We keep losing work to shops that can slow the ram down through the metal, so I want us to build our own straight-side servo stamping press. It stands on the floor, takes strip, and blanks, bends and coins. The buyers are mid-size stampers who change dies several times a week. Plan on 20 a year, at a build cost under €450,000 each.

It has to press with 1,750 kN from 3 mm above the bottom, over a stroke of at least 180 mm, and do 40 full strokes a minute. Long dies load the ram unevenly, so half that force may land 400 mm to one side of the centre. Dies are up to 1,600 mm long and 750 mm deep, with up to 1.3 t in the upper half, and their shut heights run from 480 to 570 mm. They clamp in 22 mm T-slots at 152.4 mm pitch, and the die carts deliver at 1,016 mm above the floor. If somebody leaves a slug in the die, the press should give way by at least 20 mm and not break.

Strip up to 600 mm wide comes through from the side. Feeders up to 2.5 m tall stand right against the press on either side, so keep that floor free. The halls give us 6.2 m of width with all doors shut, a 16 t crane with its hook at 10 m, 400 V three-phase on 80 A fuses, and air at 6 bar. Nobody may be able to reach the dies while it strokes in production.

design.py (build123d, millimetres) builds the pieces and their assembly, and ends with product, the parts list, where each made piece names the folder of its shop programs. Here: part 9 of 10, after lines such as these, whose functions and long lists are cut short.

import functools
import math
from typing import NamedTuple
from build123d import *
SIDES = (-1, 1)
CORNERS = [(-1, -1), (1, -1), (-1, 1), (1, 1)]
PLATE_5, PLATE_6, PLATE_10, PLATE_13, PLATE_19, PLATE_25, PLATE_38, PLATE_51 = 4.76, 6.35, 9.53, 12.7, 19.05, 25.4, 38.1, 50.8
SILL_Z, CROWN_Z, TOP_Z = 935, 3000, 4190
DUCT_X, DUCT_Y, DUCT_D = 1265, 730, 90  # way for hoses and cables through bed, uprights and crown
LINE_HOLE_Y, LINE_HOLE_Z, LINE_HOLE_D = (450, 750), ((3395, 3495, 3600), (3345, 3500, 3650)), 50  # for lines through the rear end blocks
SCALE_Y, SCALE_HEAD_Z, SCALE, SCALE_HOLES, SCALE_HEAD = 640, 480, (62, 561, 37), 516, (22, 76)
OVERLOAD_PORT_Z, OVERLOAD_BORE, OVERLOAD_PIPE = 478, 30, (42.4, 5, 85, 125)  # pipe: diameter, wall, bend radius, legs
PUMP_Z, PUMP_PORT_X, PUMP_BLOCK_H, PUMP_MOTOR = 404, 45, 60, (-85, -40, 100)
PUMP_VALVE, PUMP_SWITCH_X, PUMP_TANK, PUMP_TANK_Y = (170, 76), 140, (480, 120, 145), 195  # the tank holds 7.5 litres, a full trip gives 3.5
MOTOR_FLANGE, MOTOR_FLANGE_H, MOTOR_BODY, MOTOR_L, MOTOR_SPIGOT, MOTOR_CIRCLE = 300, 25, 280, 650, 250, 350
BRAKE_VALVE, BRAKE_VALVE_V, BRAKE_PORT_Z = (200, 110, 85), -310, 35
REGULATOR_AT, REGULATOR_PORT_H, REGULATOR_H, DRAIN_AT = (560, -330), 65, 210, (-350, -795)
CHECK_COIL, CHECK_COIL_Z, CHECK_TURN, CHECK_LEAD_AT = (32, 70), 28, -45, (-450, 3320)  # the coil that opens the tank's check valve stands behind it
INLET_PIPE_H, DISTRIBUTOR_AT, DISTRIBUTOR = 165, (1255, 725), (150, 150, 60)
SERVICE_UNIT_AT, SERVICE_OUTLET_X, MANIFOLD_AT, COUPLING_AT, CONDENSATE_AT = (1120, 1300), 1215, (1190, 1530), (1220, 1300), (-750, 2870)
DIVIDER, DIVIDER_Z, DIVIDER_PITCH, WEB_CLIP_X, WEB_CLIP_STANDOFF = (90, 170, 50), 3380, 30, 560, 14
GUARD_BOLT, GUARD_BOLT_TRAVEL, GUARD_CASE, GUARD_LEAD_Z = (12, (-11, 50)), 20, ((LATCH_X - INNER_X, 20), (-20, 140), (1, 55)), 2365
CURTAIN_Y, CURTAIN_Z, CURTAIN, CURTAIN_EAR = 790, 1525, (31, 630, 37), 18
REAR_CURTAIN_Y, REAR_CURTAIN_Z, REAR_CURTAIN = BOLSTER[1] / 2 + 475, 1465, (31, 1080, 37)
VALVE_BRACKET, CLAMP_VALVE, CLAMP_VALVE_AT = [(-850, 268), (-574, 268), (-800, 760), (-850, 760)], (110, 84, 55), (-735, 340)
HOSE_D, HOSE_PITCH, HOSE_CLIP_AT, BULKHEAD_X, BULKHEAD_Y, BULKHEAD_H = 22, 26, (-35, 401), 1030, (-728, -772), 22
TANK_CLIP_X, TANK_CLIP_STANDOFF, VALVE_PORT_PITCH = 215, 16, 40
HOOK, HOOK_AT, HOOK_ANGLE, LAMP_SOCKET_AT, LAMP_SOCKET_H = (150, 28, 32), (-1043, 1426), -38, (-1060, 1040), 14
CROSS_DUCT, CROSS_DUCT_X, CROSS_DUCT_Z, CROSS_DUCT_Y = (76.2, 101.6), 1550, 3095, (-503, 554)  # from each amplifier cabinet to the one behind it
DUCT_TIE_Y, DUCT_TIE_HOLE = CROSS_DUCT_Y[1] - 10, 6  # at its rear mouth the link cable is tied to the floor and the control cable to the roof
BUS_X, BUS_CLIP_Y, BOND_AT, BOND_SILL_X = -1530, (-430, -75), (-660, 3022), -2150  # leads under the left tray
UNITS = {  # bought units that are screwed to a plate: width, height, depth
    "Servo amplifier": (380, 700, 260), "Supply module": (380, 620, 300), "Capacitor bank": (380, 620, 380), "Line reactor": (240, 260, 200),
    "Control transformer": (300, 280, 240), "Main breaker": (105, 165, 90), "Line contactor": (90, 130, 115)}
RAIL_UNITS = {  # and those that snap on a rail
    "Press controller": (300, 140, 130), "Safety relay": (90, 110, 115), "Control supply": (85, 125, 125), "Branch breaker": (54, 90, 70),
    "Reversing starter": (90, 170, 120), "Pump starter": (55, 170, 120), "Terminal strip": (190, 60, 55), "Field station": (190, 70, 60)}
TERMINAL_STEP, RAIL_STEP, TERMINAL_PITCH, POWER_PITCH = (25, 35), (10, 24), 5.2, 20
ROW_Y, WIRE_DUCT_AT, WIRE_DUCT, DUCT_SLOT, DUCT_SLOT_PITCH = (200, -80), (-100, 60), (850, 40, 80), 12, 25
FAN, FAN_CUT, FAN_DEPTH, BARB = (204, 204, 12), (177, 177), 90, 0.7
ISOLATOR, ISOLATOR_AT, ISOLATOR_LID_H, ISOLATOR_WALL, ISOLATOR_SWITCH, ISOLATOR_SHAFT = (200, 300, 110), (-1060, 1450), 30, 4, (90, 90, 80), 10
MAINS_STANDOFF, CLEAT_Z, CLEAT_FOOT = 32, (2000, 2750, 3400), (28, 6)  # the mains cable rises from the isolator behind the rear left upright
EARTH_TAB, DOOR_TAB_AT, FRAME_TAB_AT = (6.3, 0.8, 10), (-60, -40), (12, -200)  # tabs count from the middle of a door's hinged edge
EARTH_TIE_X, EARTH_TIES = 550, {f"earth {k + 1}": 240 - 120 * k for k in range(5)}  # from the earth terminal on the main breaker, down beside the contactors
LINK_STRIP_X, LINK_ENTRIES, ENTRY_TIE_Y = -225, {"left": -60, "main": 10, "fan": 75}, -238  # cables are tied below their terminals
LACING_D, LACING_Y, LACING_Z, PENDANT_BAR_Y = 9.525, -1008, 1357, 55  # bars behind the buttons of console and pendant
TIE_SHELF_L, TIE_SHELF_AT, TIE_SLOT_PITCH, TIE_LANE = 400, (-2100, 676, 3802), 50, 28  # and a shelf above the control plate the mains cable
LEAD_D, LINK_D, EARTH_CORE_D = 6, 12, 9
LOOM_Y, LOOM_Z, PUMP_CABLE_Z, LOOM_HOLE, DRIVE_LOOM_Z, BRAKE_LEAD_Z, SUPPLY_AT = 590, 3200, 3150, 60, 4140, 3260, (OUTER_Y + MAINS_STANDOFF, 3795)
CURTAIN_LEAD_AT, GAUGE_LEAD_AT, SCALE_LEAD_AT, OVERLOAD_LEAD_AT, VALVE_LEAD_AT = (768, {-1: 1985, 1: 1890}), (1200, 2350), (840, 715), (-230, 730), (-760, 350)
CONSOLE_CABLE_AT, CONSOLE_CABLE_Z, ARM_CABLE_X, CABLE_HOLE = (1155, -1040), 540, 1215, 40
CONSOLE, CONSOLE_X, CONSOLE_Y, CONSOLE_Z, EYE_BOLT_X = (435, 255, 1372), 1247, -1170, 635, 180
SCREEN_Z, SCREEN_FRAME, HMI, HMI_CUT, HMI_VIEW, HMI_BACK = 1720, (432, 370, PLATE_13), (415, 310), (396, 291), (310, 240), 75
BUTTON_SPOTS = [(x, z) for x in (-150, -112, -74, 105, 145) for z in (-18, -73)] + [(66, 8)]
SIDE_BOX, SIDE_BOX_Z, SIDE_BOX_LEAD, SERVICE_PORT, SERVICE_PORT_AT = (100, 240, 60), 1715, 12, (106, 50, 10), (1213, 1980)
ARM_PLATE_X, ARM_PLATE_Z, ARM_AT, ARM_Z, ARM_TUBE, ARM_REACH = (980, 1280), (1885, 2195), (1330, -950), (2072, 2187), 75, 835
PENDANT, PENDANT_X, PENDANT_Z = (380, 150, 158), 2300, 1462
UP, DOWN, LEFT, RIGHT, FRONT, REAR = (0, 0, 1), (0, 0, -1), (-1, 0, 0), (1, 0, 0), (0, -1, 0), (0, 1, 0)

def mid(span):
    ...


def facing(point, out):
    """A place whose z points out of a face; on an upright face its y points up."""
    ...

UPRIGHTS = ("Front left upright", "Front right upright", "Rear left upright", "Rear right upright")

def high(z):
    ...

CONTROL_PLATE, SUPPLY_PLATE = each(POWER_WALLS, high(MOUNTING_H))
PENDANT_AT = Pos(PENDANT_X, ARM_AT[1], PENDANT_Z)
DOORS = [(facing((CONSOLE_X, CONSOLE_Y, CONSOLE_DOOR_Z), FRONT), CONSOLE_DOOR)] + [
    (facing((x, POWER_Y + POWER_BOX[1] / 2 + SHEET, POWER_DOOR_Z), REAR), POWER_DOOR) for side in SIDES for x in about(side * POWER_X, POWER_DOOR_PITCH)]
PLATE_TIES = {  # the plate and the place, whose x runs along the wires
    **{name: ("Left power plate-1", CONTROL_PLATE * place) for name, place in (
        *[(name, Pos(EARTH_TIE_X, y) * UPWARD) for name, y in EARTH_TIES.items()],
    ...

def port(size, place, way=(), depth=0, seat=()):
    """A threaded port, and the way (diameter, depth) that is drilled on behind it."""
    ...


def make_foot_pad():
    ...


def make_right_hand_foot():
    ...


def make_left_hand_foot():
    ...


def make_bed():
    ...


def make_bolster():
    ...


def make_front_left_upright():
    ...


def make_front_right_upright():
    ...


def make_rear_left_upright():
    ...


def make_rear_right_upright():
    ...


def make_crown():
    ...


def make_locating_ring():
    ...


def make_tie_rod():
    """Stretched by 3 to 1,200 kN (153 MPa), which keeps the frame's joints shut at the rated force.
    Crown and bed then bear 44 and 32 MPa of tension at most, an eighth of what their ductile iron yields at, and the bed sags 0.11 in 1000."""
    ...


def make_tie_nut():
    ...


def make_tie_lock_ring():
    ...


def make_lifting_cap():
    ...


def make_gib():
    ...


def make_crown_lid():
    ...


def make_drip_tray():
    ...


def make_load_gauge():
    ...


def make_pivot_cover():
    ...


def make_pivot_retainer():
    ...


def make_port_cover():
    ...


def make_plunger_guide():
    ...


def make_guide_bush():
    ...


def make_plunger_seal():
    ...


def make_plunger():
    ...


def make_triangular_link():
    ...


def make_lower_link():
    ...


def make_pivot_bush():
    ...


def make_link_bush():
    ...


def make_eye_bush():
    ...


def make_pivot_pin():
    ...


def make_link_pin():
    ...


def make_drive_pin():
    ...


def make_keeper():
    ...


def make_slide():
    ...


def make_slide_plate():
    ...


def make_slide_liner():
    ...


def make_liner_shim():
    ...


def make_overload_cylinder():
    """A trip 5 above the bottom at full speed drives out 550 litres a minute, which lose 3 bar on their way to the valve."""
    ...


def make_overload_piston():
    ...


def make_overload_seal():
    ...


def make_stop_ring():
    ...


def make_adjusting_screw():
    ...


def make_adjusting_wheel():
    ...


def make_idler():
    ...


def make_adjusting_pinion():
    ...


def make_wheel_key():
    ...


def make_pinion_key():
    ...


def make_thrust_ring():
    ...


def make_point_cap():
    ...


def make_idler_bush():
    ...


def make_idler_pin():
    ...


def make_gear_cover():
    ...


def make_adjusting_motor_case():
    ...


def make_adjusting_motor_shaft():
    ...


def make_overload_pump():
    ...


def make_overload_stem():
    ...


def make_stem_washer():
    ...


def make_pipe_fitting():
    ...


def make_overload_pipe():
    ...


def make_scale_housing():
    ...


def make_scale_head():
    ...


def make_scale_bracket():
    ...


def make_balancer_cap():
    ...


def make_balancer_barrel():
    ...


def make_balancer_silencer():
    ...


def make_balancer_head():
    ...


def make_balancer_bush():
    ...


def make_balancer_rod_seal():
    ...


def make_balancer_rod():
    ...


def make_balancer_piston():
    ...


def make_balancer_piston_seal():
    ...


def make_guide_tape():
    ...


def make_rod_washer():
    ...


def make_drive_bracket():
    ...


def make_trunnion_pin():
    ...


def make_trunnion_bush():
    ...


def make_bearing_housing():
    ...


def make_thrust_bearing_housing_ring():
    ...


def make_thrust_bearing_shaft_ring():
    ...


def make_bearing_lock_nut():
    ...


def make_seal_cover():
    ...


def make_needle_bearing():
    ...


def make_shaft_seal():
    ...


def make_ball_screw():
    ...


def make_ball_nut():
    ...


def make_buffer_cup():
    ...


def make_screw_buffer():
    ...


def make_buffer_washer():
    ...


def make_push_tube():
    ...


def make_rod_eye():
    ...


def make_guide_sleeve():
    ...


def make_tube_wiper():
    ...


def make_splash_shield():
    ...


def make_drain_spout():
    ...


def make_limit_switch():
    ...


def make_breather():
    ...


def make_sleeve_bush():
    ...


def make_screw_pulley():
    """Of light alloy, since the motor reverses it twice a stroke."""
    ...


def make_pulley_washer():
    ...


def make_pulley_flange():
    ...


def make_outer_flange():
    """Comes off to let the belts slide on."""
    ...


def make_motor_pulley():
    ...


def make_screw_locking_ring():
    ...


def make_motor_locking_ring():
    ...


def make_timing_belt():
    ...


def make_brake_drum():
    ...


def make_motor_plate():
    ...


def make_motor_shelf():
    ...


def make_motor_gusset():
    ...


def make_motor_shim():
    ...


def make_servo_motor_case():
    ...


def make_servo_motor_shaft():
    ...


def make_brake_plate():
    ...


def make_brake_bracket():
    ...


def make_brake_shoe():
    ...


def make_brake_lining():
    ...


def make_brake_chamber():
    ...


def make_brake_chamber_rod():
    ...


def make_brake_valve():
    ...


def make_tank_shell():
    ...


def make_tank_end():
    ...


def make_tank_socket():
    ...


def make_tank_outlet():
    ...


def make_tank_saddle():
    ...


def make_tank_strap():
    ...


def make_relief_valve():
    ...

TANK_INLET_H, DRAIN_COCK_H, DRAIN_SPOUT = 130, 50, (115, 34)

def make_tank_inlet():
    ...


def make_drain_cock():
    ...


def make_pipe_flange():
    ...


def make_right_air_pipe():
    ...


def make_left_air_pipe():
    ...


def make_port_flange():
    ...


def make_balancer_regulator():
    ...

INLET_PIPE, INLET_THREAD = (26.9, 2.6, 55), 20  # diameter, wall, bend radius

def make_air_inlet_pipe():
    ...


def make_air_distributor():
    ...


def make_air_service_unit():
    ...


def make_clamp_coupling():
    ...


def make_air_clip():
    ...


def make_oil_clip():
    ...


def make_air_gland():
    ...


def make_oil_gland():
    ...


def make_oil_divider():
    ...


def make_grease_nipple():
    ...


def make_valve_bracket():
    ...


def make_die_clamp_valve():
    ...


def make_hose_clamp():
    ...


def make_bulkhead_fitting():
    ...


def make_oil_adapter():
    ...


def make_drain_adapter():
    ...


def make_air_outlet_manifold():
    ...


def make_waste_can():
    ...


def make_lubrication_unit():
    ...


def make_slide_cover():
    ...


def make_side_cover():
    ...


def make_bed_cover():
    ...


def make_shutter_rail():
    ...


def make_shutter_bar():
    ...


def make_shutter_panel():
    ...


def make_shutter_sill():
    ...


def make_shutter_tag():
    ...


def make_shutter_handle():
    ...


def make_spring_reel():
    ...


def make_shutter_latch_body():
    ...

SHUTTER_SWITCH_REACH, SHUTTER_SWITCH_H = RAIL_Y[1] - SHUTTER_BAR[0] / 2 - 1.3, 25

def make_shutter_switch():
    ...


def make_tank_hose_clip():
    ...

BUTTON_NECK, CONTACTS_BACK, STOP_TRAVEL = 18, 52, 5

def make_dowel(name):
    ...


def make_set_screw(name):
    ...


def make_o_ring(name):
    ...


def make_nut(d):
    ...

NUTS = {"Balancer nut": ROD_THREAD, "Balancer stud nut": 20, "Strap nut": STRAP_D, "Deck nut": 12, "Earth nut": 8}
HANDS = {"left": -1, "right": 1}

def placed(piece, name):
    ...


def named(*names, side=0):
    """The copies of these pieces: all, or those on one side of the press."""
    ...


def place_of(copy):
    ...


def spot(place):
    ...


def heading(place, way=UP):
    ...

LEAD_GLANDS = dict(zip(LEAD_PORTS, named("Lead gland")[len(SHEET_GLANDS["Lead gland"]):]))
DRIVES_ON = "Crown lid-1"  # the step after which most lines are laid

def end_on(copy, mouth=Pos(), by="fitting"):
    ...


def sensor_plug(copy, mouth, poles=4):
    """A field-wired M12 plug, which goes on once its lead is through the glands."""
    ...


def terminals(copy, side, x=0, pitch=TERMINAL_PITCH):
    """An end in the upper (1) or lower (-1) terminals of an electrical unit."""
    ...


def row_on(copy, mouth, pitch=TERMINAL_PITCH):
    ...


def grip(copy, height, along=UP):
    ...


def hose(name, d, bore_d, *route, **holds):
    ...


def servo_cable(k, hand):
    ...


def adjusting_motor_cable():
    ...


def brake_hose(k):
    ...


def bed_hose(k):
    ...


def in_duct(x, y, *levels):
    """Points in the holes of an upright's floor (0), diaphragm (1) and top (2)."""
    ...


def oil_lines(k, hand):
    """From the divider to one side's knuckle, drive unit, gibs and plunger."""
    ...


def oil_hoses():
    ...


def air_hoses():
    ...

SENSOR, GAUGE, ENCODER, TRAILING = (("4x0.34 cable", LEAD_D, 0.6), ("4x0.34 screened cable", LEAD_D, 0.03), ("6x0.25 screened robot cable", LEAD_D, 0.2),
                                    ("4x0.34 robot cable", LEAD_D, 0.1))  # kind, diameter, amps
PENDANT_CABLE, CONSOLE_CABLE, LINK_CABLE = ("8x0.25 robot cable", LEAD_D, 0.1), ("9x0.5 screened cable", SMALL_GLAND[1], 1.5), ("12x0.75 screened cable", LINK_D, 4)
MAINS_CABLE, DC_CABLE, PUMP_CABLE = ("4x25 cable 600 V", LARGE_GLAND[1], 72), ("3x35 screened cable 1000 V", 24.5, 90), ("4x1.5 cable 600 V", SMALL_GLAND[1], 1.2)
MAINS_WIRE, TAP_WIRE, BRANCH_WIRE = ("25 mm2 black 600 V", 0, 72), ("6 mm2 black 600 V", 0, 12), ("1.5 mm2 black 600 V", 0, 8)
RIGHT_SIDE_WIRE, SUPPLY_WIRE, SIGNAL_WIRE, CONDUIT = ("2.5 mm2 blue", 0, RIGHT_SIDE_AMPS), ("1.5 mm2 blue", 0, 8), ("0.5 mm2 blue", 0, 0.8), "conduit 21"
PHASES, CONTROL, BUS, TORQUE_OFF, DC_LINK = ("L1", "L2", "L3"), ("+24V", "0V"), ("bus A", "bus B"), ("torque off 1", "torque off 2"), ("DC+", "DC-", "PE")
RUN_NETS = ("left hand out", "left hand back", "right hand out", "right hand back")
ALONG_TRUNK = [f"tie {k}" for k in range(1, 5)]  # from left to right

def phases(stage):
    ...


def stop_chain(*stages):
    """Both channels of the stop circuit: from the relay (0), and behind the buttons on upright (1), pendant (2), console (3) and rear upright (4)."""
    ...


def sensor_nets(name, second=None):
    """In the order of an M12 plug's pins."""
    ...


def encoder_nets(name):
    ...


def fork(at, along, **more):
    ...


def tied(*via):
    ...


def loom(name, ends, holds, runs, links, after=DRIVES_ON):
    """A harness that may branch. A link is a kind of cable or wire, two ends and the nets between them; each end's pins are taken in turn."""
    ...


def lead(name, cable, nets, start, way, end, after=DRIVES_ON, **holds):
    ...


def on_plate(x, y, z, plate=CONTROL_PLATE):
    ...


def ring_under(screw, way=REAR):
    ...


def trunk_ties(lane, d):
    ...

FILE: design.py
def in_cross_duct(side, level, d, ys=(0, CROSS_DUCT_Y[0])):
    """Points of a cable that lies on the floor (-1) or under the roof (1)."""
    return [(side * CROSS_DUCT_X, y, CROSS_DUCT_Z + level * ((CROSS_DUCT[1] - d) / 2 - PLATE_5)) for y in ys]


def duct_tie(side, level, d):
    return fork(*in_cross_duct(side, level, d, [DUCT_TIE_Y]), REAR, tie=named("Cross duct", side=side)[0])


def plate_tie(name, d):
    copy, place = PLATE_TIES[name]
    return {"tie": copy, "at": spot(place * high(d / 2)), "along": heading(place, RIGHT)}


def rail_ties(copy, d, xs, lane=1):
    """Ties for a cable that lies in a rail's front (-1) or rear (1) lane."""
    axis = (place_of(copy) * Pos(0, lane * TIE_LANE / 2, d / 2)).position
    return {f"rail {k}": {"tie": copy, "at": spot(Pos(x, axis.Y, axis.Z)), "along": RIGHT} for k, x in enumerate(xs, 1)}


def isolator_terminals(side):
    return row_on("Isolator case-1", facing((0, side * ISOLATOR_SWITCH[1] / 2, MAINS_STANDOFF), (0, side, 0)), POWER_PITCH)


def door_bond(k):
    place, size = DOORS[k]
    door, frame = (end_on(f"Earth tab-{n}", high(EARTH_TAB[2]), "spade 6.3") for n in (k, k + len(DOORS) - 1))
    loop = [spot(place * Pos(size[0] / 2 + x, y, z)) for x, y, z in ((-75, -90, -95), (-45, -200, -100))]
    return lead(f"Door bond {k}", ("4 mm2 flex", 0, 0), ["PE"], door, loop, frame)


def power_looms():
    def heavy(copy, side, x=0):
        return terminals(copy, side, x, POWER_PITCH)

    def jacket(at, along):
        return {"by": "strip", "at": at, "along": along}

    def to_amplifier(side):
        return ["mouth", *in_cross_duct(side, -1, DC_CABLE[1]), (side * 1620, -660, 3055), "front", (side * 1980, -635, 3075), (side * 2045, -560, 3170)]

    def forward_ties(k):
        return {"mouth": duct_tie(SIDES[k], -1, DC_CABLE[1]), "front": rail_ties(f"Tie rail-{k + 1}", DC_CABLE[1], [SIDES[k] * 1800])["rail 1"]}

    incoming, switched = [*PHASES, "PE"], [*phases("switched"), "PE"]
    cleats = {f"cleat {k}": grip(copy, MAINS_STANDOFF, RIGHT) for k, copy in enumerate(named("Mains cleat"), 1)}
    left_rail, right_rail = named("Tie rail")[2:]
    mains_ties, feed_ties = rail_ties("Tie shelf-1", MAINS_CABLE[1], (-1950, -2250)), rail_ties(left_rail, MAINS_CABLE[1], (-2200, -1900))
    earth_ties = rail_ties(left_rail, EARTH_CORE_D, (-2150, -1850), -1)
    left_ties, right_ties = rail_ties(right_rail, DC_CABLE[1], (2250, 1900)), rail_ties(right_rail, DC_CABLE[1], (2100, 2000), -1)
    return [
        lead("Supply cable", MAINS_CABLE, [*phases("supply"), "PE"], {"by": "open", "at": [ISOLATOR_AT[0], SUPPLY_AT[0], SILL_Z + 200], "out": UP}, ["entry"], isolator_terminals(-1),
             entry=grip("Large gland-2", 20)),
        loom("Mains cable",
             {"isolator": isolator_terminals(1), "jacket": jacket([-2380, 690, 3815], LEFT), "breaker": heavy("Main breaker-1", 1, -10), "earth": heavy("Main breaker-1", 1, 32)},
             {"exit": grip("Large gland-3", 20), **cleats, "wall": grip("Large gland-1", 20), **mains_ties},
             [["isolator", "exit", *cleats, (-1150, SUPPLY_AT[0], 3710), "wall", *mains_ties, "jacket"], ["jacket", (-2510, 640, 3810), "breaker"],
              ["jacket", (-2570, 690, 3835), "earth"]],
             [(MAINS_CABLE, "isolator", "jacket", incoming), (MAINS_WIRE, "jacket", "breaker", PHASES), (MAINS_WIRE, "jacket", "earth", ["PE"])], named("Stay bolt")[1]),
        lead("Earth link", MAINS_WIRE, ["PE"], row_on("Main breaker-1", facing((UNITS["Main breaker"][0] / 2, 40, 20), RIGHT)), EARTH_TIES, ring_under("Earth bolt-4"),
             "Terminal strip-2", **{name: plate_tie(name, EARTH_CORE_D) for name in EARTH_TIES}),
        lead("Frame earth wire", MAINS_WIRE, ["PE"], ring_under("Earth bolt-2", FRONT), [(-2520, 600, 2970), (-2360, 830, 2985), *earth_ties, (-1700, 875, 3130), "wall"],
             ring_under("Frame earth stud-1", RIGHT), wall=grip("Small gland-3", 7), **earth_ties),
        lead("Bonding wire", ("10 mm2 black", 0, 0), ["chassis"], ring_under("Bond screw-1", FRONT), [(-2360, -650, 2965), (-2310, -600, 2935), (-2225, -570, 2942)],
             ring_under("Bond screw-2", LEFT)),
        *[door_bond(k) for k in range(1, len(DOORS))],
        lead("Breaker wires", MAINS_WIRE, phases("fused"), heavy("Main breaker-1", -1), [], heavy("Line contactor-1", 1)),
        lead("Contactor wires", MAINS_WIRE, phases("half switched"), heavy("Line contactor-1", -1), [], heavy("Line contactor-2", 1)),
        loom("Branch wires", {"tap": row_on("Main breaker-1", facing((-UNITS["Main breaker"][0] / 2, -40, 50), LEFT), 8),
                              **{f"branch {k}": terminals(f"Branch breaker-{k}", 1, 0, 14) for k in (1, 2)}},
             {"first": plate_tie("tap", 13), "fork": plate_tie("branches", 13), "last": plate_tie("branch 1", 10)}, [["tap", "first", "fork"], ["fork", "last", "branch 1"], ["fork", "branch 2"]],
             [(TAP_WIRE, "tap", "branch 1", phases("fused")), (TAP_WIRE, "tap", "branch 2", phases("fused")[:2])]),
        loom("Feed cable", {"contactor": heavy("Line contactor-2", -1), "earth": ring_under("Earth bolt-3"), "jacket": jacket([-2500, 800, 3030], RIGHT), "reactor": heavy("Line reactor-1", -1)},
             feed_ties | trunk_ties(3, MAINS_CABLE[1]),
             [["contactor", (-2590, 700, 3070), "jacket"], ["earth", (-2600, 610, 3120), (-2620, 720, 3040), "jacket"],
              ["jacket", *feed_ties, (-1560, 990, 3092), *ALONG_TRUNK, (1680, 930, 3150), (1725, 760, 3350), "reactor"]],
             [(MAINS_CABLE, "jacket", "reactor", switched), (MAINS_WIRE, "contactor", "jacket", switched[:3]), (MAINS_WIRE, "earth", "jacket", ["PE"])]),
        lead("Reactor wires", MAINS_WIRE, [*phases("smoothed"), "PE"], heavy("Line reactor-1", 1, -40), [on_plate(270, 415, 230, SUPPLY_PLATE)], heavy("Supply module-1", 1, 110)),
        lead("Link wires", ("35 mm2 black 1000 V", 0, 83), DC_LINK, heavy("Supply module-1", 1, -110), [on_plate(-130, 420, 320, SUPPLY_PLATE)], heavy("Capacitor bank-1", 1, 110)),
        lead("Discharge wires", SIGNAL_WIRE, ("discharge off", "0V"), row_on("Supply module-1", Pos(-120, 0, UNITS["Supply module"][2])), [],
             row_on("Capacitor bank-1", facing((UNITS["Capacitor bank"][0] / 2, 0, 355), RIGHT))),
        lead("Left link cable", DC_CABLE, DC_LINK, heavy("Capacitor bank-1", -1, -60),
             [(2450, 925, 3005), *left_ties, (1560, 960, 3090), *ALONG_TRUNK[::-1], (-1500, 950, 3100), (-1610, 800, 3090), *to_amplifier(-1)], heavy("Servo amplifier-1", -1),
             **left_ties, **trunk_ties(2, DC_CABLE[1]), **forward_ties(0)),
        lead("Right link cable", DC_CABLE, DC_LINK, heavy("Capacitor bank-1", -1, 90), [(2300, 900, 3005), *right_ties, (1720, 850, 3020), (1590, 700, 3060), *to_amplifier(1)],
             heavy("Servo amplifier-2", -1), **right_ties, **forward_ties(1)),
        lead("Pump wires", TAP_WIRE, switched, terminals("Line reactor-1", -1, -92, 8), [], terminals("Pump starter-1", 1, -10, 7)),
        lead("Pump cable", PUMP_CABLE, [*phases("pump"), "PE"], terminals("Pump starter-1", -1),
             [(1780, 665, 3170), (1600, 630, PUMP_CABLE_Z), "wall", (1320, LOOM_Y, PUMP_CABLE_Z), (1240, 680, 3130), *in_duct(1238, 750, 2, 1, 0), (1240, 700, 730), (1240, 560, 690), (1240, 420, 690),
              (1110, 300, 790), (1100, 0, 820), (1150, -100, 850)], end_on("Lubrication unit-1", Pos(0, -120, 500), "M23 6"), wall=grip("Small gland-2", 7)),
    ]


def control_loom():
    """The single wires of the left rear cabinet, which meet in its duct."""
    duct_y, level = WIRE_DUCT_AT[1], WIRE_DUCT[2] / 2
    units = {"field": "Terminal strip-1", "controller": "Press controller-1", "links": "Terminal strip-2", "relay": "Safety relay-1", "starter": "Reversing starter-1",
             "supply": "Control supply-1", "branch 1": "Branch breaker-1", "branch 2": "Branch breaker-2", "transformer": "Control transformer-1"}
    spots = {name: (CONTROL_PLATE.inverse() * place_of(copy)).position for name, copy in units.items()}
    sides = {name: 1 if at.Y > duct_y else -1 for name, at in spots.items()}
    forks = {f"at {name}": fork(on_plate(spots[name].X + 1.5 * DUCT_SLOT_PITCH, duct_y, level), RIGHT) for name in list(units)[1:]}
    forks |= {"corner": fork(on_plate(330, duct_y, level), RIGHT), "low": plate_tie("coils", 7)}
    coils = {f"coil {k}": row_on(f"Line contactor-{k}", facing((-UNITS["Line contactor"][0] / 2, 0, 60), LEFT)) for k in (1, 2)}
    trunk = list(forks)
    ends = {name: terminals(copy, -sides[name]) for name, copy in units.items()}
    taps = [[name, on_plate(spots[name].X, duct_y, (CONTROL_PLATE.inverse() * Pos(*ends[name]["at"])).position.Z), joint] for name, joint in zip(units, trunk[:1] + trunk)]
    return loom(
        "Control loom", ends | coils | {"earth": ring_under("Earth bolt-1")}, forks | {"lowest": plate_tie("control earth", 3)},
        [*[{"via": via, "dressed": True} for via in taps], *[{"via": via, "in": "Wire duct-1"} for via in zip(trunk, trunk[1:-1])],
         ["corner", "coil 1"], ["corner", on_plate(368, 20, 30), "low"], ["low", "coil 2"], ["low", "lowest", "earth"]],
        [(BRANCH_WIRE, "branch 1", "starter", phases("adjust")), (BRANCH_WIRE, "branch 2", "transformer", phases("primary")[:2]), (BRANCH_WIRE, "transformer", "supply", ("L", "N")),
         *[(BRANCH_WIRE, a, b, ["PE"]) for a, b in (("earth", "transformer"), ("transformer", "supply"), ("supply", "starter"), ("starter", "links"))],
         *[(wire, "supply", name, CONTROL) for wire, name in (
             (RIGHT_SIDE_WIRE, "links"), (SUPPLY_WIRE, "links"), (SUPPLY_WIRE, "field"), (SIGNAL_WIRE, "controller"), (SIGNAL_WIRE, "relay"))],
         *[(SIGNAL_WIRE, *link) for link in (
             ("controller", "field", [*encoder_nets("left scale"), "overload", "LOAD"]), ("controller", "links", BUS), ("controller", "starter", ("raise", "lower", "0V")),
             ("relay", "field", ("curtain 3 a", "curtain 3 b", "block out", "block back")), ("relay", "links", [*BUS, *TORQUE_OFF, *stop_chain(0, 4)]), ("links", "starter", TORQUE_OFF),
             *[("relay", name, (name, "0V", "+24V", f"{name} dropped")) for name in coils])]], "Terminal strip-2")

def cabinet_links():
    def to_station(side):
        return ["mouth", *in_cross_duct(side, 1, LINK_D), (side * 1600, -660, 3140), (side * 1610, -690, 3280), (side * 1625, -715, 3440)]

    def side_of_amplifier(k, y, z):
        return facing((SIDES[k] * UNITS["Servo amplifier"][0] / 2, y, z), (SIDES[k], 0, 0))

    def fan(k):
        return end_on(f"Filter fan-{k}", facing((0, 0, -FAN_DEPTH), DOWN), "lead")

    def port(x):
        return end_on("Press controller-1", Pos(x, 0, RAIL_UNITS["Press controller"][2]), "RJ45")

    def entry(name):
        return terminals("Terminal strip-2", -1, LINK_ENTRIES[name])

    common, network = [*CONTROL, "PE", *BUS, *TORQUE_OFF], ("Cat6 cable", LEAD_D, 0.1)
    on_inlet_pipe = {f"pipe {k}": fork((x, REGULATOR_AT[1], TOP_Z + REGULATOR_PORT_H + INLET_PIPE_H + (INLET_PIPE[0] + LEAD_D) / 2), RIGHT, tie="Air inlet pipe-1") for k, x in enumerate((860, 1140), 1)}
    in_corner = [(CROSS_DUCT_X + 28, y, CROSS_DUCT_Z + 41) for y in (CROSS_DUCT_Y[1] + 20, 300, 0, -300, CROSS_DUCT_Y[0] - 20)]
    looms = [
        lead("Left control cable", LINK_CABLE, common + stop_chain(0, 1), entry("left"), ["plate", (-1810, 630, 3055), (-1690, 720, 3080), (-1570, 660, 3120), *to_station(-1)],
             terminals("Field station-1", 1, -60), plate=plate_tie("left entry", LINK_D), mouth=duct_tie(-1, 1, LINK_D)),
        lead("Main control cable", LINK_CABLE, common + stop_chain(1, 4), entry("main"),
             ["plate", (-1900, 650, 3050), (-1780, 880, 3070), (-1560, 936, 3092), *ALONG_TRUNK, (1590, 880, 3150), (1620, 680, 3400), (1630, 620, 3440)], terminals("Field station-3", 1, 64),
             plate=plate_tie("main entry", LINK_D), **trunk_ties(1, LINK_D)),
        lead("Right control cable", LINK_CABLE, common + stop_chain(1, 3), terminals("Field station-3", 1),
             [(1690, 640, 3430), (1660, 720, 3300), (1570, 680, 3130), *to_station(1)], terminals("Field station-2", 1, 60), mouth=duct_tie(1, 1, LINK_D)),
        lead("Left motion bus", network, (), port(-120) | {"fitted_in_place": True},
             [(-1610, 790, 3500), "deck", (BUS_X, 740, 2875), (BUS_X, 400, 2920), "rear", "front", (-1510, -620, 2925), (-1440, -685, 3000), "wall", (-1620, -660, 3180), (-1740, -610, 3550)],
             end_on("Servo amplifier-1", side_of_amplifier(0, 50, 170), "RJ45"), deck=grip(LEAD_GLANDS["motion bus"], 7), wall=grip("Lead gland-3", 7),
             front=grip("Lead clip-4", WEB_CLIP_STANDOFF, RIGHT), rear=grip("Lead clip-5", WEB_CLIP_STANDOFF, RIGHT)),
        lead("Right motion bus", network, (), port(-90),
             [(-1683, 780, 3605), (-1640, 900, 3170), (-1500, 920, 3092), *ALONG_TRUNK, (1522, 918, 3090), *in_corner, (1600, -560, 3150), (1760, -560, 3350), (1760, -623, 3646)],
             end_on("Servo amplifier-2", side_of_amplifier(1, 50, 170), "RJ45"), **trunk_ties(0, LEAD_D)),
        lead("Control fan lead", SENSOR, CONTROL, entry("fan"), ["plate", (-1970, 640, 3010), (-1900, 860, 3020), "rail 1", (-1660, 1020, 3050), (-1660, 1170, 3260)], fan(3),
             plate=plate_tie("fan entry", LEAD_D), **rail_ties("Tie rail-3", LEAD_D, [-1750])),
        lead("Regulator lead", SENSOR, sensor_nets("balancer pressure", "balancer setting"), sensor_plug("Balancer regulator-1", high(REGULATOR_H)),
             [(630, REGULATOR_AT[1], 4510), *on_inlet_pipe, (1400, -350, 4330), (1500, -390, 3920), "wall", (1590, -600, 3740), (1690, -720, 3480)], terminals("Field station-2", 1, 8),
             wall=grip("Lead gland-4", 7), **on_inlet_pipe),
        loom("Supply loom", {"station": terminals("Field station-3", 1, -64), "module": row_on("Supply module-1", facing((UNITS["Supply module"][0] / 2, -10, 240), RIGHT)),
                             "starter": terminals("Pump starter-1", 1, 19), "fan": fan(4)},
             {"fork": fork((1772, 692, 3432), REAR)}, [["station", (1762, 620, 3420), "fork"], ["fork", "module"], ["fork", (1785, 655, 3436), "starter"], ["fork", (1720, 1100, 3330), "fan"]],
             [(SIGNAL_WIRE, "station", *link) for link in (("module", [*CONTROL, "charge", "link ready"]), ("starter", ("pump on", "0V")), ("fan", CONTROL))]),
    ]
    for k, (hand, side) in enumerate(HANDS.items()):
        motor, brake = f"Servo motor case-{k + 1}", [f"{hand} brake {net}" for net in ("a", "b", "return", "monitor")]
        switches = {f"limit {n + 1}": sensor_plug(copy, high(34)) for n, copy in enumerate(named("Limit switch", side=side))}
        looms += [
            loom(f"{hand.title()} amplifier loom",
                 {"station": terminals(f"Field station-{k + 1}", 1, -side * 40), "amplifier": row_on(f"Servo amplifier-{k + 1}", side_of_amplifier(k, -60, 50)), "fan": fan(k + 1),
                  "valve": sensor_plug(f"Brake valve-{k + 1}", facing((-side * 65, -BRAKE_VALVE[1] / 2, 45), FRONT))},
                 {"fork": plate_tie(f"amplifier {k + 1}", 9), "wall": grip(f"Lead gland-{k + 1}", 7), "tray": grip(f"Lead clip-{k + 1}", WEB_CLIP_STANDOFF, RIGHT)},
                 [["station", "fork"], ["fork", "amplifier"], tied("fork", (side * 1700, -700, 3520), "fan"),
                  ["fork", (side * 1755, -720, 3540), (side * 1720, -610, 3400), (side * 1580, -570, 3270), "wall", (side * 1620, -390, 3240), (side * 2000, -450, 3170), "tray", (side * 2300, -420, 3230),
                   (side * 2440, -180, 3260), "valve"]],
                 [(SIGNAL_WIRE, "station", "amplifier", CONTROL + TORQUE_OFF), (SIGNAL_WIRE, "station", "fan", CONTROL), (("4x0.5 robot cable", LEAD_D, 0.9), "valve", "station", brake)]),
            loom(f"{hand.title()} drive loom",
                 {"amplifier": row_on(f"Servo amplifier-{k + 1}", side_of_amplifier(k, 280, 130)), "encoder": end_on(motor, Pos(0, side * 60, MOTOR_L), "M23 12"),
                  "fan": sensor_plug(motor, Pos(-60, side * 20, MOTOR_L)), **switches},
                 {"wall": grip(f"Drive gland-{k + 1}", 12)},
                 [tied("amplifier", (side * 1650, -660, 3960), (side * 1555, -590, 4120), "wall"), ["wall", (side * 1630, -130, 4190), "encoder"], ["wall", (side * 1620, -100, 4240), "fan"],
                  ["wall", (side * 1660, -130, 4090), (side * 1830, -30, 4050), "limit 1"], ["wall", (side * 1620, -100, 4100), "limit 2"]],
                 [(ENCODER, "encoder", "amplifier", encoder_nets(f"{hand} encoder")), (("4x0.5 robot cable", LEAD_D, 2), "fan", "amplifier", sensor_nets(f"{hand} fan runs")),
                  *[(TRAILING, name, "amplifier", sensor_nets(f"{hand} {name}")) for name in switches]]),
        ]
    return looms


def column_loom(k, leads):
    """From a cabinet down the upright beside it. A lead is its name, cable, nets, end, and its way to a fork."""
    sx, sy = CORNERS[k]

    def at(x, y, z):
        return sx * x, sy * y, z

    curtain = f"curtain {k + 1}"
    bar, size, to_gland = ((f"Light curtain-{k + 1}", CURTAIN, [at(898, 776, 1958)]) if sy < 0 else
                           (f"Rear light curtain-{k - 1}", REAR_CURTAIN, [at(918, 905, 2110), at(905, 860, 2020), at(875, 815, 1905)]))
    leads = [(curtain, SENSOR, sensor_nets(f"{curtain} a", f"{curtain} b"), sensor_plug(bar, facing((0, size[1] / 2, 22), REAR)),
              [*to_gland, "gland", at(1060, 768, CURTAIN_LEAD_AT[1][sy] - 10), at(1150, 740, 1790), at(1235, 690, 1770), "lower"]), *leads]
    ends = {"cabinet": terminals(("Field station-1", "Field station-2", "Terminal strip-1", "Field station-3")[k], -1)}
    holds = {"wall": grip(f"Loom gland-{k + 1}", 12), "upper": fork(at(1270, 680, 2600), UP), "lower": fork(at(1262, 675, 1850), UP)}
    down, links = [at(1285, 690, 3120), *in_duct(sx * 1288, sy * 722, 2), "upper"], []
    if sy < 0:
        runs = [tied("cabinet", at(1695, 730, 3210), at(1610, 620, 3190), "wall"), {"via": ["wall", at(1320, 595, LOOM_Z), *down], "cover": CONDUIT}]
    else:
        hand, board = list(HANDS)[k - 2], f"Load board-{k - 1}"
        leads += [(f"gauge {k - 1}", GAUGE, ("+10V", "SIG+", "0V", "SIG-"), sensor_plug(f"Load gauge-{k - 1}", high(38)),
                   [at(1120, 990, 2270), at(1190, 960, 2340), "gland", at(1205, 750, 2360), at(1230, 680, 2460), "upper"]),
                  (f"scale {k - 1}", ENCODER, encoder_nets(f"{hand} scale"), sensor_plug(f"Scale head-{k - 1}", facing((0, -sx * SCALE_HEAD[1] / 2, 20), (0, -sx, 0)), 8),
                   [at(920, 605, 1930), at(870, 675, 1850), at(835, 725, 2000), at(*SCALE_LEAD_AT, 2700), "gland", at(830, 680, 3250), at(790, 500, 3470), "web"])]
        ends |= {name: {"board": board, "ref": ref, "out": UP} for name, ref in (("bridge", "J1"), ("board", "J2"))}
        holds |= {"inside": fork(at(1600, LOOM_Y, LOOM_Z), RIGHT), "crown": fork(at(1322, LOOM_Y, LOOM_Z), RIGHT), "web": fork(at(900, LINE_HOLE_Y[0], 3500), RIGHT),
                  "plate": plate_tie(f"board {k - 1}", LEAD_D)}
        near, far = ("board", "bridge")[::sx]
        runs = [["cabinet", "inside"], [near, "inside"], [far, "plate", "inside"], {"via": ["inside", "wall", "crown"], "cover": CONDUIT},
                {"via": ["crown", at(1260, 625, 3185), *down], "cover": CONDUIT}, ["web", at(1180, 455, 3490), at(1240, 540, 3280), "crown"]]
        links = [(SIGNAL_WIRE, "board", "cabinet", [*CONTROL, "LOAD"])]
    runs.append({"via": ["upper", *in_duct(sx * DUCT_X, sy * 696, 1), "lower"], "cover": "sleeve"})
    for name, cable, nets, end, way in leads:
        ends[name] = end
        holds |= {f"{name} gland": grip(LEAD_GLANDS[name], 7)} if name in LEAD_GLANDS else {}
        runs.append([name, *[f"{name} gland" if node == "gland" else node for node in way]])
        links.append((cable, name, "bridge" if cable is GAUGE else "cabinet", nets))
    return ends, holds, runs, links


def contacts_of(copy):
    return row_on(copy, facing((0, 0, -CONTACTS_BACK), DOWN), 7)


def column_looms():
    def behind(copy, x=0, y=0, z=0):
        return row_on(copy, facing((x, y, z), DOWN), 3.5)

    def on_bar(x):
        return spot(PENDANT_AT * Pos(x, PENDANT_BAR_Y - (LACING_D + LEAD_D) / 2, PENDANT[2] / 2))

    pendant_x = ARM_AT[0] + ARM_REACH
    pendant_ties = {name: fork(on_bar(x), RIGHT, tie="Pendant lacing bar-1") for name, x in (("anchor", -90), ("middle", -20), ("far", 90))}
    leads = [
        [("stop button", SENSOR, stop_chain(0, 1), contacts_of("Stop button contacts-1"), [(-1130, -730, 1280), (-1230, -680, 1600), "lower"]),
         ("shutter", SENSOR, sensor_nets("shutter a", "shutter b"), sensor_plug("Shutter switch-1", high(SHUTTER_SWITCH_H)),
          [(-897, -555, 1190), "gland", (-1100, -535, 1240), (-1230, -600, 1560), "lower"]),
         ("clamp valve", SENSOR, (None, "unclamp", "0V", "clamp"), sensor_plug("Die clamp valve-1", facing((0, -CLAMP_VALVE[1] / 2, 32), FRONT)),
          [(-760, -620, 200), (-850, -710, 240), (-895, -755, 340), "gland", (-1100, -760, 360), (-1240, -700, 620), *in_duct(-DUCT_X, -696, 0), "lower"]),
         ("guard lock", ("5x0.34 cable", LEAD_D, 0.4), (*sensor_nets("locked a", "locked b"), "unlock"),
          sensor_plug("Guard lock case-1", facing((mid(GUARD_CASE[0]), GUARD_CASE[1][1], mid(GUARD_CASE[2])), REAR), 5),
          [(-897, -768, 2338), "gland", (-1060, -768, 2368), (-1200, -700, 2440), "upper"])],
        [("console", CONSOLE_CABLE, [*CONTROL, "PE", *BUS, *stop_chain(2, 3)], terminals("Field station-4", -1),
          [(1090, -1000, 970), (1150, -1030, 780), "floor", (1155, -990, 545), (1155, -800, CONSOLE_CABLE_Z), (1230, -710, 660), *in_duct(DUCT_X, -696, 0), "lower"]),
         ("pendant", PENDANT_CABLE, [*stop_chain(1, 2), *RUN_NETS], {"by": "strip", "at": on_bar(-65), "along": RIGHT, "body": "pendant"},
          ["anchor", (pendant_x, ARM_AT[1], PENDANT_Z + PENDANT[2]), (pendant_x, ARM_AT[1], 2050), (pendant_x - 80, ARM_AT[1], mid(ARM_Z)), (*ARM_AT, mid(ARM_Z)),
           (1245, -920, mid(ARM_Z)), "gland", (1215, -740, 2190), "upper"]),
         ("tank valve", SENSOR, (None, None, "0V", "tank release"), sensor_plug("Tank inlet-1", facing((0, CHECK_COIL[1], CHECK_COIL_Z), REAR)),
          [(340, -460, 3520), (420, -425, 3370), (560, -425, 3290), "gland", (1170, -455, 3305), (1245, -560, 3140), *in_duct(1245, -715, 2), "upper"])],
        [("lamp", SENSOR, CONTROL, behind("Lamp socket-1", z=-10), [(-1065, 520, 1050), (-1150, 530, 1200), (-1240, 620, 1600), "lower"]),
         ("safety block", SENSOR, ("block out", "block back"), behind("Block socket-1", z=-10), [(-1100, 535, 1410), (-1210, 600, 1620), "lower"]),
         ("overload", TRAILING, sensor_nets("overload"), sensor_plug("Overload pump-1", facing((PUMP_SWITCH_X, OVERLOAD_PORT_Z - PUMP_Z, 36), RIGHT)),
          [(-260, 490, 2040), (-280, 610, 1890), (-240, 730, 2100), "gland", (-330, 730, 3250), (-720, 500, 3480), "web"])],
        [("manifold", SENSOR, ("blow 1", "blow 2", "0V", "blow 3"), behind("Air outlet manifold-1", y=14), [(1195, 540, 1560), (1240, 640, 1700), "lower"]),
         ("service unit", SENSOR, sensor_nets("air ready", "air on"), behind("Air service unit-1", SERVICE_UNIT_AT[0] - SERVICE_OUTLET_X + 32, 26), [(1183, 770, 1335), (1190, 680, 1520), "lower"]),
         ("stop button", ("4x0.25 cable", 4.5, 0.1), stop_chain(3, 4), contacts_of("Stop button contacts-4"), [(1125, 735, 1630), (1190, 700, 1730), "lower"]),
         ("divider", SENSOR, sensor_nets("oil cycle"), sensor_plug("Oil divider-1", facing((25, DIVIDER[1] / 2 + 45, DIVIDER[2] / 2), REAR)),
          [(10, 410, 3585), (150, 390, 3515), "clip", (700, 420, 3490), "web"])],
    ]
    more = [{}, {"floor": grip("Small gland-5", 7), **pendant_ties}, {}, {"clip": grip("Lead clip-3", WEB_CLIP_STANDOFF, RIGHT)}]
    buttons = {"stop": "Stop button contacts-3", "left hand": f"Push button contacts-{len(BUTTON_SPOTS) + 1}", "right hand": f"Push button contacts-{len(BUTTON_SPOTS) + 2}"}
    looms = []
    for k, name in enumerate(UPRIGHTS):
        ends, holds, runs, links = column_loom(k, leads[k])
        if "pendant" in ends:
            ends |= {button: contacts_of(copy) for button, copy in buttons.items()}
            runs += [["pendant", "left hand"], ["pendant", "middle", "far", "right hand"], ["middle", "stop"]]
            links += [(("0.25 mm2 blue", 0, 0.1), "pendant", *link) for link in zip(buttons, (stop_chain(1, 2), RUN_NETS[:2], RUN_NETS[2:]))]
        looms.append(loom(name.replace("upright", "loom"), ends, holds | more[k], runs, links))
    return looms


def console_looms():
    panel = named("Push button contacts")[:len(BUTTON_SPOTS)]
    back_y = LACING_Y - LACING_D / 2 - 7
    buttons = {f"button {k}": copy for k, copy in enumerate(panel, 1)}
    ends = {name: contacts_of(copy) for name, copy in buttons.items()} | {
        "station": terminals("Field station-4", 1), "stop": contacts_of("Stop button contacts-2"), "screen": row_on("Touch panel housing-1", facing((100, -100, -HMI_BACK), DOWN)),
        "switch box": end_on("Clamp switch box-1", facing((-SIDE_BOX[0] / 2, 0, SIDE_BOX_LEAD), LEFT), "lead")}
    forks = {hand: fork((CONSOLE_X + side * 110, back_y, LACING_Z), RIGHT, tie="Lacing bar-1") for hand, side in (HANDS | {"middle": 0}).items()}
    runs = [{"via": ["station", (1085, -1150, 1050), (1070, -1060, 1270), "left", "middle", "right"], "cover": "spiral"}, ["middle", "stop"], tied("right", (1400, back_y, 1500), "screen"),
            tied("right", (1430, back_y, 1550), (1452, -1090, 1700), "switch box"), *[["left" if place_of(copy).position.X < CONSOLE_X else "right", name] for name, copy in buttons.items()]]
    links = [*[(name, ("+24V", name)) for name in buttons], ("stop", stop_chain(2, 3)), ("screen", CONTROL + BUS), ("switch box", CONTROL + BUS)]
    return [
        loom("Console loom", ends, forks, runs, [(SIGNAL_WIRE, "station", *link) for link in links], named("Button panel screw")[0]),
        lead("Service lead", ("USB cable", 4, 0.5), (), end_on("Service port-1", facing((0, 0, 0), DOWN), "lead"), [(1213, -1070, 1960), (1213, -1030, 1860)],
             end_on("Touch panel housing-1", facing((-34, 80, -HMI_BACK), DOWN), "USB-A"), named("Button panel screw")[0]),
    ]


def harnesses():
    services = [*oil_hoses(), *[one for k, hand in enumerate(HANDS) for one in oil_lines(k, hand)], *air_hoses()]
    return [
        *[service | {"after": DRIVES_ON} for service in services],
        hose("Tank hose", HOSE_D, 13, end_on("Tank inlet-1", high(TANK_INLET_H)),
             [950, [110, -615, 3765], [-85, -580, 3805], [-140, -530, 3920], [50, -480, 4030], [170, -455, 4075], "flange", 390, [300, -410, 4275]],
             end_on("Balancer regulator-1", facing((-50, 0, REGULATOR_PORT_H), LEFT)), flange=grip("Tank hose clip-1", TANK_CLIP_STANDOFF, RIGHT)),
        hose("Drain hose", 16, 11, end_on("Drain cock-1", facing((0, DRAIN_SPOUT[0], DRAIN_SPOUT[1]), REAR)), [600, [60, -810, 3120], [-125, -800, 3150]],
             end_on("Bulkhead fitting-3", high(BULKHEAD_H))),
        *[servo_cable(k, hand) for k, hand in enumerate(HANDS)],
        adjusting_motor_cable(), *power_looms(), control_loom(), *cabinet_links(), *column_looms(), *console_looms(),
        *[brake_hose(k) for k in range(4)],
        *[bed_hose(k) for k in range(2)],
        {"name": "Lamp cord",
         "ends": {"lamp": end_on("Die lamp-1", facing((-26, 0, 30), LEFT), "lead"), "socket": end_on("Lamp socket-1", high(LAMP_SOCKET_H), "M12 4")},
         "runs": [["lamp", 790, [-1392, 410, 1545], [-1375, 405, 1400], [-1240, 380, 1270], [-1115, 335, 1125], "socket"]],
         "cables": [{"kind": "2x0.75 yellow cable", "d": 8, "from": "lamp", "to": "socket", "cores": [["+24V", "1", "1", "brown", 0.6], ["0V", "2", "3", "blue", 0.6]]}]},
    ]


if __name__ == "__main__":
    assembly = Compound(children=[
        *placed(make_foot_pad(), "Foot pad"),  # Foot pad
        *placed(make_right_hand_foot(), "Right-hand foot"),  # Right-hand foot
        *placed(make_left_hand_foot(), "Left-hand foot"),  # Left-hand foot
        *placed(make_bed(), "Bed"),  # Bed
        *placed(make_front_left_upright(), "Front left upright"),  # Front left upright
        *placed(make_front_right_upright(), "Front right upright"),  # Front right upright
        *placed(make_rear_left_upright(), "Rear left upright"),  # Rear left upright
        *placed(make_rear_right_upright(), "Rear right upright"),  # Rear right upright
        *placed(make_crown(), "Crown"),  # Crown
        *placed(make_bolster(), "Bolster"),  # Bolster
        *placed(make_dowel("Bolster dowel"), "Bolster dowel"),  # Bolster dowel
        *placed(make_dowel("Frame dowel"), "Frame dowel"),  # Frame dowel
        *placed(make_locating_ring(), "Locating ring"),  # Locating ring
        *placed(make_tie_rod(), "Tie rod"),  # Tie rod
        *placed(make_tie_nut(), "Tie nut"),  # Tie nut
        *placed(make_tie_lock_ring(), "Tie lock ring"),  # Tie lock ring
        *placed(make_lifting_cap(), "Lifting cap"),  # Lifting cap
        *placed(make_gib(), "Gib"),  # Gib
        *placed(make_drip_tray(), "Drip tray"),  # Drip tray
        *placed(make_load_gauge(), "Load gauge"),  # Load gauge
        *placed(make_crown_lid(), "Crown lid"),  # Crown lid
        *placed(make_pivot_cover(), "Pivot cover"),  # Pivot cover
        *placed(make_pivot_retainer(), "Pivot retainer"),  # Pivot retainer
        *placed(make_port_cover(), "Port cover"),  # Port cover
        *placed(make_plunger_guide(), "Plunger guide"),  # Plunger guide
        *placed(make_o_ring("Guide O-ring"), "Guide O-ring"),  # Guide O-ring
        *placed(make_guide_bush(), "Guide bush"),  # Guide bush
        *placed(make_set_screw("Bush screw"), "Bush screw"),  # Bush screw
        *placed(make_plunger_seal(), "Plunger seal"),  # Plunger seal
        *placed(make_plunger(), "Plunger"),  # Plunger
        *placed(make_triangular_link(), "Triangular link"),  # Triangular link
        *placed(make_pivot_bush(), "Pivot bush"),  # Pivot bush
        *placed(make_pivot_pin(), "Pivot pin"),  # Pivot pin
        *placed(make_lower_link(), "Lower link"),  # Lower link
        *placed(make_link_bush(), "Link bush"),  # Link bush
        *placed(make_link_pin(), "Link pin"),  # Link pin
        *placed(make_drive_pin(), "Drive pin"),  # Drive pin
        *placed(make_set_screw("Pin plug"), "Pin plug"),  # Pin plug
        *placed(make_keeper(), "Keeper"),  # Keeper
        *placed(make_slide(), "Slide"),  # Slide
        *placed(make_slide_plate(), "Slide plate"),  # Slide plate
        *placed(make_dowel("Slide dowel"), "Slide dowel"),  # Slide dowel
        *placed(make_liner_shim(), "Liner shim"),  # Liner shim
        *placed(make_slide_liner(), "Slide liner"),  # Slide liner
        *placed(make_overload_cylinder(), "Overload cylinder"),  # Overload cylinder
        *placed(make_overload_piston(), "Overload piston"),  # Overload piston
        *placed(make_overload_seal(), "Overload seal"),  # Overload seal
        *placed(make_stop_ring(), "Stop ring"),  # Stop ring
        *placed(make_adjusting_screw(), "Adjusting screw"),  # Adjusting screw
        *placed(make_adjusting_wheel(), "Adjusting wheel"),  # Adjusting wheel
        *placed(make_wheel_key(), "Wheel key"),  # Wheel key
        *placed(make_thrust_ring(), "Thrust ring"),  # Thrust ring
        *placed(make_point_cap(), "Point cap"),  # Point cap
        *placed(make_idler(), "Idler"),  # Idler
        *placed(make_idler_bush(), "Idler bush"),  # Idler bush
        *placed(make_idler_pin(), "Idler pin"),  # Idler pin
        *placed(make_gear_cover(), "Gear cover"),  # Gear cover
        *placed(make_adjusting_motor_case(), "Adjusting motor case"),  # Adjusting motor case
        *placed(make_adjusting_motor_shaft(), "Adjusting motor shaft"),  # Adjusting motor shaft
        *placed(make_adjusting_pinion(), "Adjusting pinion"),  # Adjusting pinion
        *placed(make_pinion_key(), "Pinion key"),  # Pinion key
        *placed(make_overload_pump(), "Overload pump"),  # Overload pump
        *placed(make_overload_stem(), "Overload stem"),  # Overload stem
        *placed(make_stem_washer(), "Stem washer"),  # Stem washer
        *placed(make_pipe_fitting(), "Pipe fitting"),  # Pipe fitting
        *placed(make_overload_pipe(), "Overload pipe"),  # Overload pipe
        *placed(make_scale_housing(), "Scale housing"),  # Scale housing
        *placed(make_scale_head(), "Scale head"),  # Scale head
        *placed(make_scale_bracket(), "Scale bracket"),  # Scale bracket
        *placed(make_balancer_cap(), "Balancer cap"),  # Balancer cap
        *placed(make_balancer_silencer(), "Balancer silencer"),  # Balancer silencer
        *placed(make_balancer_barrel(), "Balancer barrel"),  # Balancer barrel
        *placed(make_balancer_head(), "Balancer head"),  # Balancer head
        *placed(make_balancer_bush(), "Balancer bush"),  # Balancer bush
        *placed(make_balancer_rod_seal(), "Balancer rod seal"),  # Balancer rod seal
        *placed(make_balancer_rod(), "Balancer rod"),  # Balancer rod
        *placed(make_balancer_piston(), "Balancer piston"),  # Balancer piston
        *placed(make_balancer_piston_seal(), "Balancer piston seal"),  # Balancer piston seal
        *placed(make_guide_tape(), "Guide tape"),  # Guide tape
        *placed(make_rod_washer(), "Rod washer"),  # Rod washer
        *placed(make_nut(NUTS["Balancer nut"]), "Balancer nut"),  # Balancer nut
        *placed(make_o_ring("Piston O-ring"), "Piston O-ring"),  # Piston O-ring
        *placed(make_o_ring("Barrel O-ring"), "Barrel O-ring"),  # Barrel O-ring
        *placed(make_drive_bracket(), "Drive bracket"),  # Drive bracket
        *placed(make_trunnion_pin(), "Trunnion pin"),  # Trunnion pin
        *placed(make_trunnion_bush(), "Trunnion bush"),  # Trunnion bush
        *placed(make_bearing_housing(), "Bearing housing"),  # Bearing housing
        *placed(make_set_screw("Housing plug"), "Housing plug"),  # Housing plug
        *placed(make_thrust_bearing_housing_ring(), "Thrust bearing housing ring"),  # Thrust bearing housing ring
        *placed(make_thrust_bearing_shaft_ring(), "Thrust bearing shaft ring"),  # Thrust bearing shaft ring
        *placed(make_bearing_lock_nut(), "Bearing lock nut"),  # Bearing lock nut
        *placed(make_seal_cover(), "Seal cover"),  # Seal cover
        *placed(make_needle_bearing(), "Needle bearing"),  # Needle bearing
        *placed(make_o_ring("Cover O-ring"), "Cover O-ring"),  # Cover O-ring
        *placed(make_shaft_seal(), "Shaft seal"),  # Shaft seal
        *placed(make_ball_screw(), "Ball screw"),  # Ball screw
        *placed(make_ball_nut(), "Ball nut"),  # Ball nut
        *placed(make_screw_buffer(), "Screw buffer"),  # Screw buffer
        *placed(make_buffer_cup(), "Buffer cup"),  # Buffer cup
        *placed(make_buffer_washer(), "Buffer washer"),  # Buffer washer
        *placed(make_push_tube(), "Push tube"),  # Push tube
        *placed(make_rod_eye(), "Rod eye"),  # Rod eye
        *placed(make_dowel("Eye dowel"), "Eye dowel"),  # Eye dowel
        *placed(make_eye_bush(), "Eye bush"),  # Eye bush
        *placed(make_guide_sleeve(), "Guide sleeve"),  # Guide sleeve
        *placed(make_o_ring("Sleeve O-ring"), "Sleeve O-ring"),  # Sleeve O-ring
        *placed(make_sleeve_bush(), "Sleeve bush"),  # Sleeve bush
        *placed(make_tube_wiper(), "Tube wiper"),  # Tube wiper
        *placed(make_splash_shield(), "Splash shield"),  # Splash shield
        *placed(make_drain_spout(), "Drain spout"),  # Drain spout
        *placed(make_limit_switch(), "Limit switch"),  # Limit switch
        *placed(make_breather(), "Breather"),  # Breather
        *placed(make_screw_pulley(), "Screw pulley"),  # Screw pulley
        *placed(make_screw_locking_ring(), "Screw locking ring"),  # Screw locking ring
        *placed(make_pulley_washer(), "Pulley washer"),  # Pulley washer
        *placed(make_brake_drum(), "Brake drum"),  # Brake drum
        *placed(make_motor_plate(), "Motor plate"),  # Motor plate
        *placed(make_motor_shelf(), "Motor shelf"),  # Motor shelf
        *placed(make_motor_gusset(), "Motor gusset"),  # Motor gusset
        *placed(make_motor_shim(), "Motor shim"),  # Motor shim
        *placed(make_servo_motor_case(), "Servo motor case"),  # Servo motor case
        *placed(make_servo_motor_shaft(), "Servo motor shaft"),  # Servo motor shaft
        *placed(make_motor_pulley(), "Motor pulley"),  # Motor pulley
        *placed(make_pulley_flange(), "Pulley flange"),  # Pulley flange
        *placed(make_outer_flange(), "Outer flange"),  # Outer flange
        *placed(make_motor_locking_ring(), "Motor locking ring"),  # Motor locking ring
        *placed(make_timing_belt(), "Timing belt"),  # Timing belt
        *placed(make_brake_plate(), "Brake plate"),  # Brake plate
        *placed(make_brake_bracket(), "Brake bracket"),  # Brake bracket
        *placed(make_brake_shoe(), "Brake shoe"),  # Brake shoe
        *placed(make_brake_lining(), "Brake lining"),  # Brake lining
        *placed(make_brake_chamber(), "Brake chamber"),  # Brake chamber
        *placed(make_brake_chamber_rod(), "Brake chamber rod"),  # Brake chamber rod
        *placed(make_brake_valve(), "Brake valve"),  # Brake valve
        *placed(make_tank_shell(), "Tank shell"),  # Tank shell
        *placed(make_tank_end(), "Tank end"),  # Tank end
        *placed(make_tank_socket(), "Tank socket"),  # Tank socket
        *placed(make_tank_outlet(), "Tank outlet"),  # Tank outlet
        *placed(make_tank_saddle(), "Tank saddle"),  # Tank saddle
        *placed(make_tank_strap(), "Tank strap"),  # Tank strap
        *placed(make_nut(NUTS["Strap nut"]), "Strap nut"),  # Strap nut
        *placed(make_relief_valve(), "Relief valve"),  # Relief valve
        *placed(make_tank_inlet(), "Tank inlet"),  # Tank inlet
        *placed(make_drain_cock(), "Drain cock"),  # Drain cock
        *placed(make_pipe_flange(), "Pipe flange"),  # Pipe flange
        *placed(make_left_air_pipe(), "Left air pipe"),  # Left air pipe
        *placed(make_right_air_pipe(), "Right air pipe"),  # Right air pipe
        *placed(make_port_flange(), "Port flange"),  # Port flange
        *placed(make_o_ring("Pipe O-ring"), "Pipe O-ring"),  # Pipe O-ring
        *placed(make_balancer_regulator(), "Balancer regulator"),  # Balancer regulator
        *placed(make_tank_hose_clip(), "Tank hose clip"),  # Tank hose clip
        *placed(make_air_inlet_pipe(), "Air inlet pipe"),  # Air inlet pipe
        *placed(make_valve_bracket(), "Valve bracket"),  # Valve bracket
        *placed(make_die_clamp_valve(), "Die clamp valve"),  # Die clamp valve
        *placed(make_hose_clamp(), "Hose clamp"),  # Hose clamp
        *placed(make_bulkhead_fitting(), "Bulkhead fitting"),  # Bulkhead fitting
        *placed(make_air_outlet_manifold(), "Air outlet manifold"),  # Air outlet manifold
        *placed(make_air_service_unit(), "Air service unit"),  # Air service unit
        *placed(make_air_distributor(), "Air distributor"),  # Air distributor
        *placed(make_clamp_coupling(), "Clamp coupling"),  # Clamp coupling
        *placed(make_air_gland(), "Air gland"),  # Air gland
        *placed(make_air_clip(), "Air clip"),  # Air clip
        *placed(make_lubrication_unit(), "Lubrication unit"),  # Lubrication unit
        *placed(make_waste_can(), "Waste can"),  # Waste can
        *placed(make_set_screw("Gallery plug"), "Gallery plug"),  # Gallery plug
        *placed(make_oil_divider(), "Oil divider"),  # Oil divider
        *placed(make_oil_gland(), "Oil gland"),  # Oil gland
        *placed(make_oil_adapter(), "Oil adapter"),  # Oil adapter
        *placed(make_drain_adapter(), "Drain adapter"),  # Drain adapter
        *placed(make_oil_clip(), "Oil clip"),  # Oil clip
        *placed(make_grease_nipple(), "Grease nipple"),  # Grease nipple
        *placed(make_slide_cover(), "Slide cover"),  # Slide cover
        *placed(make_side_cover(), "Side cover"),  # Side cover
        *placed(make_bed_cover(), "Bed cover"),  # Bed cover
        *placed(make_shutter_rail(), "Shutter rail"),  # Shutter rail
        *placed(make_shutter_switch(), "Shutter switch"),  # Shutter switch
        *placed(make_shutter_bar(), "Shutter bar"),  # Shutter bar
        *placed(make_shutter_panel(), "Shutter panel"),  # Shutter panel
        *placed(make_spring_reel(), "Spring reel"),  # Spring reel
        *placed(make_shutter_handle(), "Shutter handle"),  # Shutter handle
        *placed(make_shutter_sill(), "Shutter sill"),  # Shutter sill
        *placed(make_shutter_tag(), "Shutter tag"),  # Shutter tag
        *placed(make_shutter_latch_body(), "Shutter latch body"),  # Shutter latch body
